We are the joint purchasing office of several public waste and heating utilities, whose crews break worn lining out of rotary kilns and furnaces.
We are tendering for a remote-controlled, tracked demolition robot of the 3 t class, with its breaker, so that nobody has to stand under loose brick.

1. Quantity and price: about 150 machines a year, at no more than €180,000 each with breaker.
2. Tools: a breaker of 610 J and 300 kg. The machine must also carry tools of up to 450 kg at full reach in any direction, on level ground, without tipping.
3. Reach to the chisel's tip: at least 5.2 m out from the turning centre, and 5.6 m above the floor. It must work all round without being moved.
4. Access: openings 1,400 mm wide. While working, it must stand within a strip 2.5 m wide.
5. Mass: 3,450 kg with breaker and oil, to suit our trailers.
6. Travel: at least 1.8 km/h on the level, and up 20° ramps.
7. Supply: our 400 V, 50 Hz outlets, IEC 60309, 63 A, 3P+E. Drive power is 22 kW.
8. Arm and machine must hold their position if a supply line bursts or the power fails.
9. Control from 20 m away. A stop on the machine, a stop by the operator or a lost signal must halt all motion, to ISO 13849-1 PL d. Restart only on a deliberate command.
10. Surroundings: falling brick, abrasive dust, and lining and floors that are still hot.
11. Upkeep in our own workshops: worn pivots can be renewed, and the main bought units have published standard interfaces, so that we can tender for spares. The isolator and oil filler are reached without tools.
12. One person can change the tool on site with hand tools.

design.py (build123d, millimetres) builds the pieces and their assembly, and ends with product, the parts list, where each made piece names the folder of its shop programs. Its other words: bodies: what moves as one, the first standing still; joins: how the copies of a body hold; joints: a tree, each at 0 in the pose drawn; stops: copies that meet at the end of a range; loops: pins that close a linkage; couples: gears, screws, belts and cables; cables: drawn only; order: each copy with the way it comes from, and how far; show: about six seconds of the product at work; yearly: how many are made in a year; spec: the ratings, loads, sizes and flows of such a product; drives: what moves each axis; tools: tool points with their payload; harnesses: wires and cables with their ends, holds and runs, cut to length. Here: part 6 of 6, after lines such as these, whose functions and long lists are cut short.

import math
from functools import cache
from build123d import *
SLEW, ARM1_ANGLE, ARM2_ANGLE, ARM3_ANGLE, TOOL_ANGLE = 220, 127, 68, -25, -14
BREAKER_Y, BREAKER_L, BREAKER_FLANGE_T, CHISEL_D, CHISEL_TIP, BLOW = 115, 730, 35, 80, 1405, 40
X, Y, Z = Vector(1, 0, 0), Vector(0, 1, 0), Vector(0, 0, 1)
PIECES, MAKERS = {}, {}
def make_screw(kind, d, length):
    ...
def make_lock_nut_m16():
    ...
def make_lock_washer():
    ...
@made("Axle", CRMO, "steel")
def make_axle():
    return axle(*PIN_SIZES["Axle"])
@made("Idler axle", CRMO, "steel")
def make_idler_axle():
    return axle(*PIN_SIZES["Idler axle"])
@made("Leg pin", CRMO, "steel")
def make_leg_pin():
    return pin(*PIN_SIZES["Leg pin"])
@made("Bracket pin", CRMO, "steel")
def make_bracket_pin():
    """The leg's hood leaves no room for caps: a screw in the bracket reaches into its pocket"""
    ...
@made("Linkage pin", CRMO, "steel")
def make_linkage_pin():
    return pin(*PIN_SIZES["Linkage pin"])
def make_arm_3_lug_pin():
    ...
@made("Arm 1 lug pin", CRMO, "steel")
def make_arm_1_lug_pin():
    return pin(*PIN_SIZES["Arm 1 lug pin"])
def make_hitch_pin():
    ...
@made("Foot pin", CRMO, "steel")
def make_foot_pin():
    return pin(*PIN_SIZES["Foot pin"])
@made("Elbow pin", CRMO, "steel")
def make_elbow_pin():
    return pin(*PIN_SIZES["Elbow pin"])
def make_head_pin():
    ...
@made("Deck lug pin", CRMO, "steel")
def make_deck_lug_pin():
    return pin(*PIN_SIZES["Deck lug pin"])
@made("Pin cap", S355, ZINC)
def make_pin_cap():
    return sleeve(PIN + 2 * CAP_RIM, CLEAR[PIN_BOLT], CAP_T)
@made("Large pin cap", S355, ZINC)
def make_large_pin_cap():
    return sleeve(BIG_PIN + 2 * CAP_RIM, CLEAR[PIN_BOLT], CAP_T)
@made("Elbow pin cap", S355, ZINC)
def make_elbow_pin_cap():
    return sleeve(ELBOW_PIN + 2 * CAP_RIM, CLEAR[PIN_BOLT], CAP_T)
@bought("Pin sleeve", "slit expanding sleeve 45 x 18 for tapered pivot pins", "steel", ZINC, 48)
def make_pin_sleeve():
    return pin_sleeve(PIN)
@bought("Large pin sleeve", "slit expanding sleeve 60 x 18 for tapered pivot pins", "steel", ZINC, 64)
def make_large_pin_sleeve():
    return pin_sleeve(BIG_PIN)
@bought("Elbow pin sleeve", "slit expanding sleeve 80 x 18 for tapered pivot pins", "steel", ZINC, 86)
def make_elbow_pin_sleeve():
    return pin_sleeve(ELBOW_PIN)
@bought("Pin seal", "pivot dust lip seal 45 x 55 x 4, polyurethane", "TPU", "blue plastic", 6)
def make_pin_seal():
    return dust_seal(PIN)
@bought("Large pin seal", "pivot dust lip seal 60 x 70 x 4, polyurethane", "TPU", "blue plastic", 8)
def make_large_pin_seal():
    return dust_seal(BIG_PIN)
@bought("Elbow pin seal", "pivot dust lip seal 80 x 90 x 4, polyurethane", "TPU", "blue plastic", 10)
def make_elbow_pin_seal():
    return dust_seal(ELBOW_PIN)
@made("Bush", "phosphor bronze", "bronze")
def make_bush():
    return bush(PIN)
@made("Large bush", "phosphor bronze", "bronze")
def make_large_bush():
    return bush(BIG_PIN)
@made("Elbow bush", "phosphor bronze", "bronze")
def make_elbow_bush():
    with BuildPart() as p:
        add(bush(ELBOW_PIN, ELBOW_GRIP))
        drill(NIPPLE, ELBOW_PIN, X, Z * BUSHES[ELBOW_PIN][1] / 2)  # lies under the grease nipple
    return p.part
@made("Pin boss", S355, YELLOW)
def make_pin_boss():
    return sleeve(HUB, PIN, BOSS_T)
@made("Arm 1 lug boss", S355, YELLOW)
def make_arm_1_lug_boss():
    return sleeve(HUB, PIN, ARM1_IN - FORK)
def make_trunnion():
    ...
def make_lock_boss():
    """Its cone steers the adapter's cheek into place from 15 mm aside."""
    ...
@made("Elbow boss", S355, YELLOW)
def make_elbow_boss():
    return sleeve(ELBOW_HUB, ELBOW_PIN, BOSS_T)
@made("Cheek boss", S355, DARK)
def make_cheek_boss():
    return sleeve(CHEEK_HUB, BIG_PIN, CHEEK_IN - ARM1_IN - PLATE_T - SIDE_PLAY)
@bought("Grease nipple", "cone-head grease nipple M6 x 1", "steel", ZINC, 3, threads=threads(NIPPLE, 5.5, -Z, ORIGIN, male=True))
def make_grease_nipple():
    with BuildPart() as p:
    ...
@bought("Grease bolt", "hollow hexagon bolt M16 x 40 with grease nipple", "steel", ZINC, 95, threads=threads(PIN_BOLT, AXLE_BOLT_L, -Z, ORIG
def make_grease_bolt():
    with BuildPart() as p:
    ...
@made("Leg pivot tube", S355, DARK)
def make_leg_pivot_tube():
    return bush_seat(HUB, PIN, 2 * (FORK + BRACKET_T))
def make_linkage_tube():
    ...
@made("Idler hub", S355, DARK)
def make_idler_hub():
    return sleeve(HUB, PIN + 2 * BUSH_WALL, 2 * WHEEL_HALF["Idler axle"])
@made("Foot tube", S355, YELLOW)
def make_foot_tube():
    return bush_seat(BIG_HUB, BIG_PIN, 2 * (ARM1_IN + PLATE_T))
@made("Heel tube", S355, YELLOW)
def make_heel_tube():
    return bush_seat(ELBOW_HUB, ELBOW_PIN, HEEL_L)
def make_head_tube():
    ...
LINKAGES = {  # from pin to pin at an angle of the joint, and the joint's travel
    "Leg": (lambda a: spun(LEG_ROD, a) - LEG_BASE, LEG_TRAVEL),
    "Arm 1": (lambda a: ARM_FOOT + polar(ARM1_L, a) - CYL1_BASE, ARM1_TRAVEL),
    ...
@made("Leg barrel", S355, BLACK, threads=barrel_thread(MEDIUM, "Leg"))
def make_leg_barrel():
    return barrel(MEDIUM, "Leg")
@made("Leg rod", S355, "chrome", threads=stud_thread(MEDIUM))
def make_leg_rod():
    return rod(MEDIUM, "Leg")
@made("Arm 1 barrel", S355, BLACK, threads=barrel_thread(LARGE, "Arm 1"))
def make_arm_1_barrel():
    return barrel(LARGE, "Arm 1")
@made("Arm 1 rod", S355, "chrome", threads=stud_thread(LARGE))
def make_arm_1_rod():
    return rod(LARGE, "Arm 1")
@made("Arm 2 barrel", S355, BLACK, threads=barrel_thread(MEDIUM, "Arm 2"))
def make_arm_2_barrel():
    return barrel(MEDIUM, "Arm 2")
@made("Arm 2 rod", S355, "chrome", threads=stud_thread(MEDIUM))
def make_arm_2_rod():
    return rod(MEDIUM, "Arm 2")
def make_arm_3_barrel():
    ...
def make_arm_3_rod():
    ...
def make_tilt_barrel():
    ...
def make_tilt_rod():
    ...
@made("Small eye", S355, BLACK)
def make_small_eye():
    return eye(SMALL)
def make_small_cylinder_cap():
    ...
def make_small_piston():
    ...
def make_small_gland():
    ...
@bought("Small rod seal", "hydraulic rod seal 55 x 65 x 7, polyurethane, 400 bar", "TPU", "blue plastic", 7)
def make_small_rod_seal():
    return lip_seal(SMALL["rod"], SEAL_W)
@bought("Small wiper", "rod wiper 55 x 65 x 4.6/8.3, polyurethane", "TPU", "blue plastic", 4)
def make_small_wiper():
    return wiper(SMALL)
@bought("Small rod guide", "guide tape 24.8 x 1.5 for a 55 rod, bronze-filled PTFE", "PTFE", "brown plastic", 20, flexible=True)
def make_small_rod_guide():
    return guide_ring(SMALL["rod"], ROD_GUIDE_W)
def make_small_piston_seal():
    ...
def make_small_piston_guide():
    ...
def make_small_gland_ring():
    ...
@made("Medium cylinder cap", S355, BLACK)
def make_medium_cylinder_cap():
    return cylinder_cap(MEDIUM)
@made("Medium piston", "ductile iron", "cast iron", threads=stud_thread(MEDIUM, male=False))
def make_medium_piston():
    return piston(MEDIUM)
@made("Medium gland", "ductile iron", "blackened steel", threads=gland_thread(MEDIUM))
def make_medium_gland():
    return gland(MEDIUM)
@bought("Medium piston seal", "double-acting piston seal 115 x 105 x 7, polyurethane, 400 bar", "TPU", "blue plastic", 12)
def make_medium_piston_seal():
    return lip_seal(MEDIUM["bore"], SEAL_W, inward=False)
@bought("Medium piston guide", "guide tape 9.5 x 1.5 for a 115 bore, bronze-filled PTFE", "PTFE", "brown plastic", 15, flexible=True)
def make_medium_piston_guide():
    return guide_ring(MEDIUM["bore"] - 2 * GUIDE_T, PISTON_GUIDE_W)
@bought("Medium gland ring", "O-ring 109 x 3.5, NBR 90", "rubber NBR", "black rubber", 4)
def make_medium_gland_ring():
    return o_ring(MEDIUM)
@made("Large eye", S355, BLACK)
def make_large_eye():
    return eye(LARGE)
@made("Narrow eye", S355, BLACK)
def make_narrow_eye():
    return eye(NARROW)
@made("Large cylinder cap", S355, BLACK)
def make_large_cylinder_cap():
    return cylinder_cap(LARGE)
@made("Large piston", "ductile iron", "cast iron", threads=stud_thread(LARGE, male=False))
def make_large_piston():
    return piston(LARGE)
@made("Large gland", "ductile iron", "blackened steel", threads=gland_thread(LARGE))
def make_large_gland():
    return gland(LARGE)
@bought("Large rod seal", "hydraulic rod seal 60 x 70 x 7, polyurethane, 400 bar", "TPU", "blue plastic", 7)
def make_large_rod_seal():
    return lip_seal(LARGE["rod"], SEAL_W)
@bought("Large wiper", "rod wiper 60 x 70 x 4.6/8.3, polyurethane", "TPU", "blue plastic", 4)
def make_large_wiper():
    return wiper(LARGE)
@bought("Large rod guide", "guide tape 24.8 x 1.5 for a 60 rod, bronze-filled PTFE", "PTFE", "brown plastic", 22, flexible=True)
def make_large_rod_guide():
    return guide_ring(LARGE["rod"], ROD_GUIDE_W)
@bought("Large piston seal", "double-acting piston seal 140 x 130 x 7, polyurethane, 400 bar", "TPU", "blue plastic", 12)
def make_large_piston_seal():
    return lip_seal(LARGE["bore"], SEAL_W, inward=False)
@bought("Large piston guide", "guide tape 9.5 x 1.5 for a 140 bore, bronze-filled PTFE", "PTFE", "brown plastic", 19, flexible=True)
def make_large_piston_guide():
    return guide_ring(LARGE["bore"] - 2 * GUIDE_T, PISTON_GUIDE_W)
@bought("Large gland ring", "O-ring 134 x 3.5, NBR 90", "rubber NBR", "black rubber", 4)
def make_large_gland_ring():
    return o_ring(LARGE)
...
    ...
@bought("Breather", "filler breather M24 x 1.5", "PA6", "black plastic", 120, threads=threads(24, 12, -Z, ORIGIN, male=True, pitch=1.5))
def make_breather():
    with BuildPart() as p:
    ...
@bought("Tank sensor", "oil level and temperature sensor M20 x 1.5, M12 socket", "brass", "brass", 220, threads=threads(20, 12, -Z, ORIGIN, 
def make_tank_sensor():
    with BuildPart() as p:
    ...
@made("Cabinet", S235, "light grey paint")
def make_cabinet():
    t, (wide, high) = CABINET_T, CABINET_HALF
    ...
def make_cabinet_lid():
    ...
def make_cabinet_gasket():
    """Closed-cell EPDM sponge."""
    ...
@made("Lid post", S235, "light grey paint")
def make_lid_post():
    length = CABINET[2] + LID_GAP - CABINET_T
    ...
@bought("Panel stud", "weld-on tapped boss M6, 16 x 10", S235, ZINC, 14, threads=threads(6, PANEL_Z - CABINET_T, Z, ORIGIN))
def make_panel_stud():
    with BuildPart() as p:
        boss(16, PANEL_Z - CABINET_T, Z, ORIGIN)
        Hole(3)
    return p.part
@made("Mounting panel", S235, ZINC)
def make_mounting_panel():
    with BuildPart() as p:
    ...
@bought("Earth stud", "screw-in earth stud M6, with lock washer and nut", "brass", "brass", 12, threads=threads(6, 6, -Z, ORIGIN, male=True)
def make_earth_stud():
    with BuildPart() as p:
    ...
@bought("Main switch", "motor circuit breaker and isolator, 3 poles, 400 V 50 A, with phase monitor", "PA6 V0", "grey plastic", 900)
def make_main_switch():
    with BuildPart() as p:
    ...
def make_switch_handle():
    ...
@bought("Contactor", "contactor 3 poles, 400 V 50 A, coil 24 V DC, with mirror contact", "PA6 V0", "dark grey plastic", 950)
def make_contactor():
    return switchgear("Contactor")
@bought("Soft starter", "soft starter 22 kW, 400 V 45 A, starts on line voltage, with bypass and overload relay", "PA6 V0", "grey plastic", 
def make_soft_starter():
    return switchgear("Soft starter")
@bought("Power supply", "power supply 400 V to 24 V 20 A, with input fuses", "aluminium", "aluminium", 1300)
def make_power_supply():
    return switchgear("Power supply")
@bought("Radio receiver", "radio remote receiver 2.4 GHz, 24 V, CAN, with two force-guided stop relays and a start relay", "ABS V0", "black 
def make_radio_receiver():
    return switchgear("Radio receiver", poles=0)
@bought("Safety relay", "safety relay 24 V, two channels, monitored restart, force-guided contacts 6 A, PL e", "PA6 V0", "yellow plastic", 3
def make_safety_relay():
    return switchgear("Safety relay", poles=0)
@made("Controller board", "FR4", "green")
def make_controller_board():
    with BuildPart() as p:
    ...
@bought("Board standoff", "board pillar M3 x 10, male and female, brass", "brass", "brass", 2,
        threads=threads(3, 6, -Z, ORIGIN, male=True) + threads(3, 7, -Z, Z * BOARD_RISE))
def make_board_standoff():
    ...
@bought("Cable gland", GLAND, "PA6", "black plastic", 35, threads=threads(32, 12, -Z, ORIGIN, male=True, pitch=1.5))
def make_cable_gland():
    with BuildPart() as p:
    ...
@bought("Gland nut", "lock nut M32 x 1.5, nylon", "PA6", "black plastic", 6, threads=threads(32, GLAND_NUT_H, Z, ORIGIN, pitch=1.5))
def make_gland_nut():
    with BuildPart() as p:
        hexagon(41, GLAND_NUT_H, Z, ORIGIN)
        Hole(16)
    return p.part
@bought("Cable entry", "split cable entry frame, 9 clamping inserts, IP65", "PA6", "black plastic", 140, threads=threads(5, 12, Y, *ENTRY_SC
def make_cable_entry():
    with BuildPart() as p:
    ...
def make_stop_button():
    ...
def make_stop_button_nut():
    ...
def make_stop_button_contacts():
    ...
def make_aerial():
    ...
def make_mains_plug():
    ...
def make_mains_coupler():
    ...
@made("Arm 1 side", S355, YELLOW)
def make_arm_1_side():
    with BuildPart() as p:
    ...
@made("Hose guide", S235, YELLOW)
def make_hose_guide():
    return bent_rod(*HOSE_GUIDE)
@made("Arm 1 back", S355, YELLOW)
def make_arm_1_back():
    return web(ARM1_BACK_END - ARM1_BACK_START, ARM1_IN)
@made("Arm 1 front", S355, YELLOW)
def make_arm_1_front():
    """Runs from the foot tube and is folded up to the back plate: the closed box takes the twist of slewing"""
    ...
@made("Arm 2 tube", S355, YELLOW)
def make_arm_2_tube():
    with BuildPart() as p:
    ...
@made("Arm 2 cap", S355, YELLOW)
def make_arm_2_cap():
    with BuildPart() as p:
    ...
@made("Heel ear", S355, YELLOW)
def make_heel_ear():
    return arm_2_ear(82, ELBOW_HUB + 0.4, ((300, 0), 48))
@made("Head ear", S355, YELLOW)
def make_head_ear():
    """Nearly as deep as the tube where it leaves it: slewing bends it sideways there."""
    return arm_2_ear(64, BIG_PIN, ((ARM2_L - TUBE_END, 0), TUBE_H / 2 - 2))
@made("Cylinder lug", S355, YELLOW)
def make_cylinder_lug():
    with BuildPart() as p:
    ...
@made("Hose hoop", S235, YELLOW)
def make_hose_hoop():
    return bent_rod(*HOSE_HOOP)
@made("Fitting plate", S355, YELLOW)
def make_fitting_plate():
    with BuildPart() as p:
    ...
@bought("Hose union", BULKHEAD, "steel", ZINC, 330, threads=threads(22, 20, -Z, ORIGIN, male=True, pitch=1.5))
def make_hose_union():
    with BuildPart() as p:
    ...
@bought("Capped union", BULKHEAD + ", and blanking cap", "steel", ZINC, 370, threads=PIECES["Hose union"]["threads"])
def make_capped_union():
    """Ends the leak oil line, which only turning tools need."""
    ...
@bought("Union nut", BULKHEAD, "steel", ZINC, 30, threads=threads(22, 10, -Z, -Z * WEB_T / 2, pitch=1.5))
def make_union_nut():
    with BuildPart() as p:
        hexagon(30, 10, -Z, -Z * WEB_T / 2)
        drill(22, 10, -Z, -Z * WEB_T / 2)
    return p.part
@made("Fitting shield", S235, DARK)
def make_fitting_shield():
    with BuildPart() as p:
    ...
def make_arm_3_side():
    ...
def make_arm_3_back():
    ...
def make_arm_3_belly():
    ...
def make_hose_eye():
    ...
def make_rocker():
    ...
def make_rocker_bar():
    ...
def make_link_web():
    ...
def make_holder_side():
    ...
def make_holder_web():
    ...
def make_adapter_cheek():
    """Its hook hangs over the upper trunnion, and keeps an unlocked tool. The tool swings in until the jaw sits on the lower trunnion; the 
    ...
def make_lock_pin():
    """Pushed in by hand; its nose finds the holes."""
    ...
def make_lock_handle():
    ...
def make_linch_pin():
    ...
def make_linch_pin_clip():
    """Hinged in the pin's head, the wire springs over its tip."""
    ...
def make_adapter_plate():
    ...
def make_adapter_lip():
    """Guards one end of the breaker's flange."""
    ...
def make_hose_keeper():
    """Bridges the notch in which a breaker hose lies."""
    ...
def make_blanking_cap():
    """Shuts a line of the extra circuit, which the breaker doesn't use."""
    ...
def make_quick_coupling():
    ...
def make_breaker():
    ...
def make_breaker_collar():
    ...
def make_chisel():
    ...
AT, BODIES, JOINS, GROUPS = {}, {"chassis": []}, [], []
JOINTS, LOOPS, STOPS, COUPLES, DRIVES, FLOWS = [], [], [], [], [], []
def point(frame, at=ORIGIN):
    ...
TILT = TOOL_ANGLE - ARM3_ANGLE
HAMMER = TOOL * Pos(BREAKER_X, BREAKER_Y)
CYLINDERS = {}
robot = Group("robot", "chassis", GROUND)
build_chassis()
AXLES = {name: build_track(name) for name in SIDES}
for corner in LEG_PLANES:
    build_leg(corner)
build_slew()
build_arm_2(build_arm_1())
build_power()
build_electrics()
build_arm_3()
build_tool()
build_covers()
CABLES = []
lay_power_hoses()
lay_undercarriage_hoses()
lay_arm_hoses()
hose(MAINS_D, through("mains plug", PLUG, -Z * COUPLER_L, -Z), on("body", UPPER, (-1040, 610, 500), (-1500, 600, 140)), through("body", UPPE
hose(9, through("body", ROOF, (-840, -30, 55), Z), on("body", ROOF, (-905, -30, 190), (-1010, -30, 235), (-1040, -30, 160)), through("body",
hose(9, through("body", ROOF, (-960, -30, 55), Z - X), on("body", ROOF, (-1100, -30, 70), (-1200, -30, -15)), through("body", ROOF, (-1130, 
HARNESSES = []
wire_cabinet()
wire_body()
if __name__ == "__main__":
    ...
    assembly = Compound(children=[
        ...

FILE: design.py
        AT["Slot apron"][0] * make_slot_apron(),  # Slot apron-1
        AT["Top cover"][0] * make_top_cover(),  # Top cover-1
        AT["Holder bridge"][0] * make_holder_bridge(),  # Holder bridge-1
        AT["Holder post"][0] * make_holder_post(),  # Holder post-1
        AT["Cable holder"][0] * make_cable_holder(),  # Cable holder-1
        AT["Stop button"][0] * make_stop_button(),  # Stop button-1
        AT["Stop button nut"][0] * make_stop_button_nut(),  # Stop button nut-1
        AT["Stop button contacts"][0] * make_stop_button_contacts(),  # Stop button contacts-1
        AT["Aerial"][0] * make_aerial(),  # Aerial-1
        AT["Head tube"][0] * make_head_tube(),  # Head tube-1
        *[place * make_arm_3_side() for place in AT["Arm 3 side"]],  # Arm 3 side
        *[place * make_linkage_tube() for place in AT["Linkage tube"]],  # Linkage tube
        AT["Arm 3 back"][0] * make_arm_3_back(),  # Arm 3 back-1
        AT["Arm 3 belly"][0] * make_arm_3_belly(),  # Arm 3 belly-1
        *[place * make_hose_eye() for place in AT["Hose eye"]],  # Hose eye
        AT["Head pin"][0] * make_head_pin(),  # Head pin-1
        AT["Arm 3 barrel"][0] * make_arm_3_barrel(),  # Arm 3 barrel-1
        AT["Arm 3 pipe"][0] * make_arm_3_pipe(),  # Arm 3 pipe-1
        *[place * make_small_saddle() for place in AT["Small saddle"]],  # Small saddle
        *[place * make_small_cylinder_cap() for place in AT["Small cylinder cap"]],  # Small cylinder cap
        *[place * make_small_gland() for place in AT["Small gland"]],  # Small gland
        *[place * make_small_gland_ring() for place in AT["Small gland ring"]],  # Small gland ring
        AT["Arm 3 rod"][0] * make_arm_3_rod(),  # Arm 3 rod-1
        *[place * make_small_piston() for place in AT["Small piston"]],  # Small piston
        *[place * make_small_piston_seal() for place in AT["Small piston seal"]],  # Small piston seal
        *[place * make_small_piston_guide() for place in AT["Small piston guide"]],  # Small piston guide
        AT["Arm 3 rod guard"][0] * make_arm_3_rod_guard(),  # Arm 3 rod guard-1
        *[place * make_arm_3_lug_pin() for place in AT["Arm 3 lug pin"]],  # Arm 3 lug pin
        AT["Tilt barrel"][0] * make_tilt_barrel(),  # Tilt barrel-1
        AT["Tilt pipe"][0] * make_tilt_pipe(),  # Tilt pipe-1
        AT["Tilt rod"][0] * make_tilt_rod(),  # Tilt rod-1
        AT["Rocker bar"][0] * make_rocker_bar(),  # Rocker bar-1
        *[place * make_rocker() for place in AT["Rocker"]],  # Rocker
        *[place * make_link_web() for place in AT["Link web"]],  # Link web
        AT["Holder web"][0] * make_holder_web(),  # Holder web-1
        *[place * make_holder_side() for place in AT["Holder side"]],  # Holder side
        *[place * make_trunnion() for place in AT["Trunnion"]],  # Trunnion
        *[place * make_lock_boss() for place in AT["Lock boss"]],  # Lock boss
        *[place * make_hitch_pin() for place in AT["Hitch pin"]],  # Hitch pin
        AT["Adapter plate"][0] * make_adapter_plate(),  # Adapter plate-1
        *[place * make_adapter_cheek() for place in AT["Adapter cheek"]],  # Adapter cheek
        *[place * make_adapter_lip() for place in AT["Adapter lip"]],  # Adapter lip
        *[place * make_hose_keeper() for place in AT["Hose keeper"]],  # Hose keeper
        AT["Breaker"][0] * make_breaker(),  # Breaker-1
        AT["Breaker collar"][0] * make_breaker_collar(),  # Breaker collar-1
        AT["Chisel"][0] * make_chisel(),  # Chisel-1
        *[place * make_lock_washer() for place in AT["Lock washer"]],  # Lock washer
        *[place * make_screw("Bolt", 16, 90) for place in AT["Bolt M16x90"]],  # Bolt M16x90
        *[place * make_lock_nut_m16() for place in AT["Lock nut M16"]],  # Lock nut M16
        *[place * make_quick_coupling() for place in AT["Quick coupling"]],  # Quick coupling
        *[place * make_blanking_cap() for place in AT["Blanking cap"]],  # Blanking cap
        AT["Lock pin"][0] * make_lock_pin(),  # Lock pin-1
        AT["Lock handle"][0] * make_lock_handle(),  # Lock handle-1
        AT["Linch pin"][0] * make_linch_pin(),  # Linch pin-1
        AT["Linch pin clip"][0] * make_linch_pin_clip(),  # Linch pin clip-1
        AT["Cabinet lid"][0] * make_cabinet_lid(),  # Cabinet lid-1
        AT["Cabinet gasket"][0] * make_cabinet_gasket(),  # Cabinet gasket-1
        AT["Switch handle"][0] * make_switch_handle(),  # Switch handle-1
        *[place * make_screw("Cap screw", 5, 14) for place in AT["Cap screw M5x14"]],  # Cap screw M5x14
        AT["Left skirt"][0] * make_left_skirt(),  # Left skirt-1
        AT["Left sill"][0] * make_left_sill(),  # Left sill-1
        *[place * make_screw("Button screw", 10, 20) for place in AT["Button screw M10x20"]],  # Button screw M10x20
        AT["Left hood"][0] * make_left_hood(),  # Left hood-1
        *[place * make_hood_tongue() for place in AT["Hood tongue"]],  # Hood tongue
        *[place * make_hood_handle() for place in AT["Hood handle"]],  # Hood handle
        *[place * make_cover_washer() for place in AT["Cover washer"]],  # Cover washer
        *[place * make_hood_screw() for place in AT["Hood screw"]],  # Hood screw
        AT["Right skirt"][0] * make_right_skirt(),  # Right skirt-1
        AT["Right sill"][0] * make_right_sill(),  # Right sill-1
        AT["Right hood"][0] * make_right_hood(),  # Right hood-1
        AT["Reflector"][0] * make_reflector(),  # Reflector-1
        AT["Rear cover"][0] * make_rear_cover(),  # Rear cover-1
        AT["Mains plug"][0] * make_mains_plug(),  # Mains plug-1
        AT["Mains coupler"][0] * make_mains_coupler(),  # Mains coupler-1
    ])


def strokes(angles):
    """What each cylinder travels to bring its joint to an angle."""
    return {CYLINDERS[name].slide: round(LINKAGES[CYLINDERS[name].kind][0](angle).length - CYLINDERS[name].length, 1) for name, angle in angles.items()}


BLOWS = [{"move": {"blow": -BLOW}, "seconds": 0.15}, {"move": {"blow": 0}, "seconds": 0.15}] * 2
AS_DRAWN = {"arm 1": ARM1_ANGLE, "arm 2": ARM2_ANGLE - ARM1_ANGLE, "arm 3": ARM3_ANGLE - ARM2_ANGLE, "tilt": TILT}

product = {
    "name": "Remote-controlled demolition robot, 3 t class, with hydraulic breaker",
    "yearly": 150,
    "pieces": PIECES,
    "bodies": BODIES,
    "joins": JOINS,  # welds are MAG: fillets, and full-wall V seams on the barrels; the pipes are TIG-welded, and the rods friction-welded to their eyes
    "joints": JOINTS,
    "loops": LOOPS,
    "stops": STOPS,
    "couples": COUPLES,
    "drives": DRIVES,
    "tools": [{"on": "Adapter plate-1", "at": point(HAMMER, X * BREAKER_L / 2), "payload_kg": 150}],  # on top of the 300 kg breaker: 450 kg of tool on the adapter
    "cables": CABLES,
    "harnesses": HARNESSES,
    "order": GROUPS + robot.steps,
    "show": [
        {"move": {**strokes({"rear right leg": 70}), "left track": 160, "right track": 160, "pump drive": 720, "fan": 720}, "seconds": 1},
        {"move": {**strokes({"rear right leg": 0.1}), "pump drive": 1440, "fan": 1440}, "seconds": 0.6},
        {"light": True, "seconds": 0.2},
        *BLOWS,
        {"move": {"slew": 50, **strokes({"arm 1": 110, "arm 2": -75, "arm 3": -60, "tilt": -20})}, "seconds": 1.4},
        {"move": strokes({"arm 1": 85, "arm 2": -80, "arm 3": -50, "tilt": -12}), "seconds": 1.2},
        *BLOWS,
        {"move": {"slew": 0, **strokes(AS_DRAWN)}, "seconds": 1.6},
    ],
    "spec": {"grams": 3450000, "volts": 400, "watts": 22000, "flows": FLOWS},  # 3150 kg and the 300 kg breaker
}
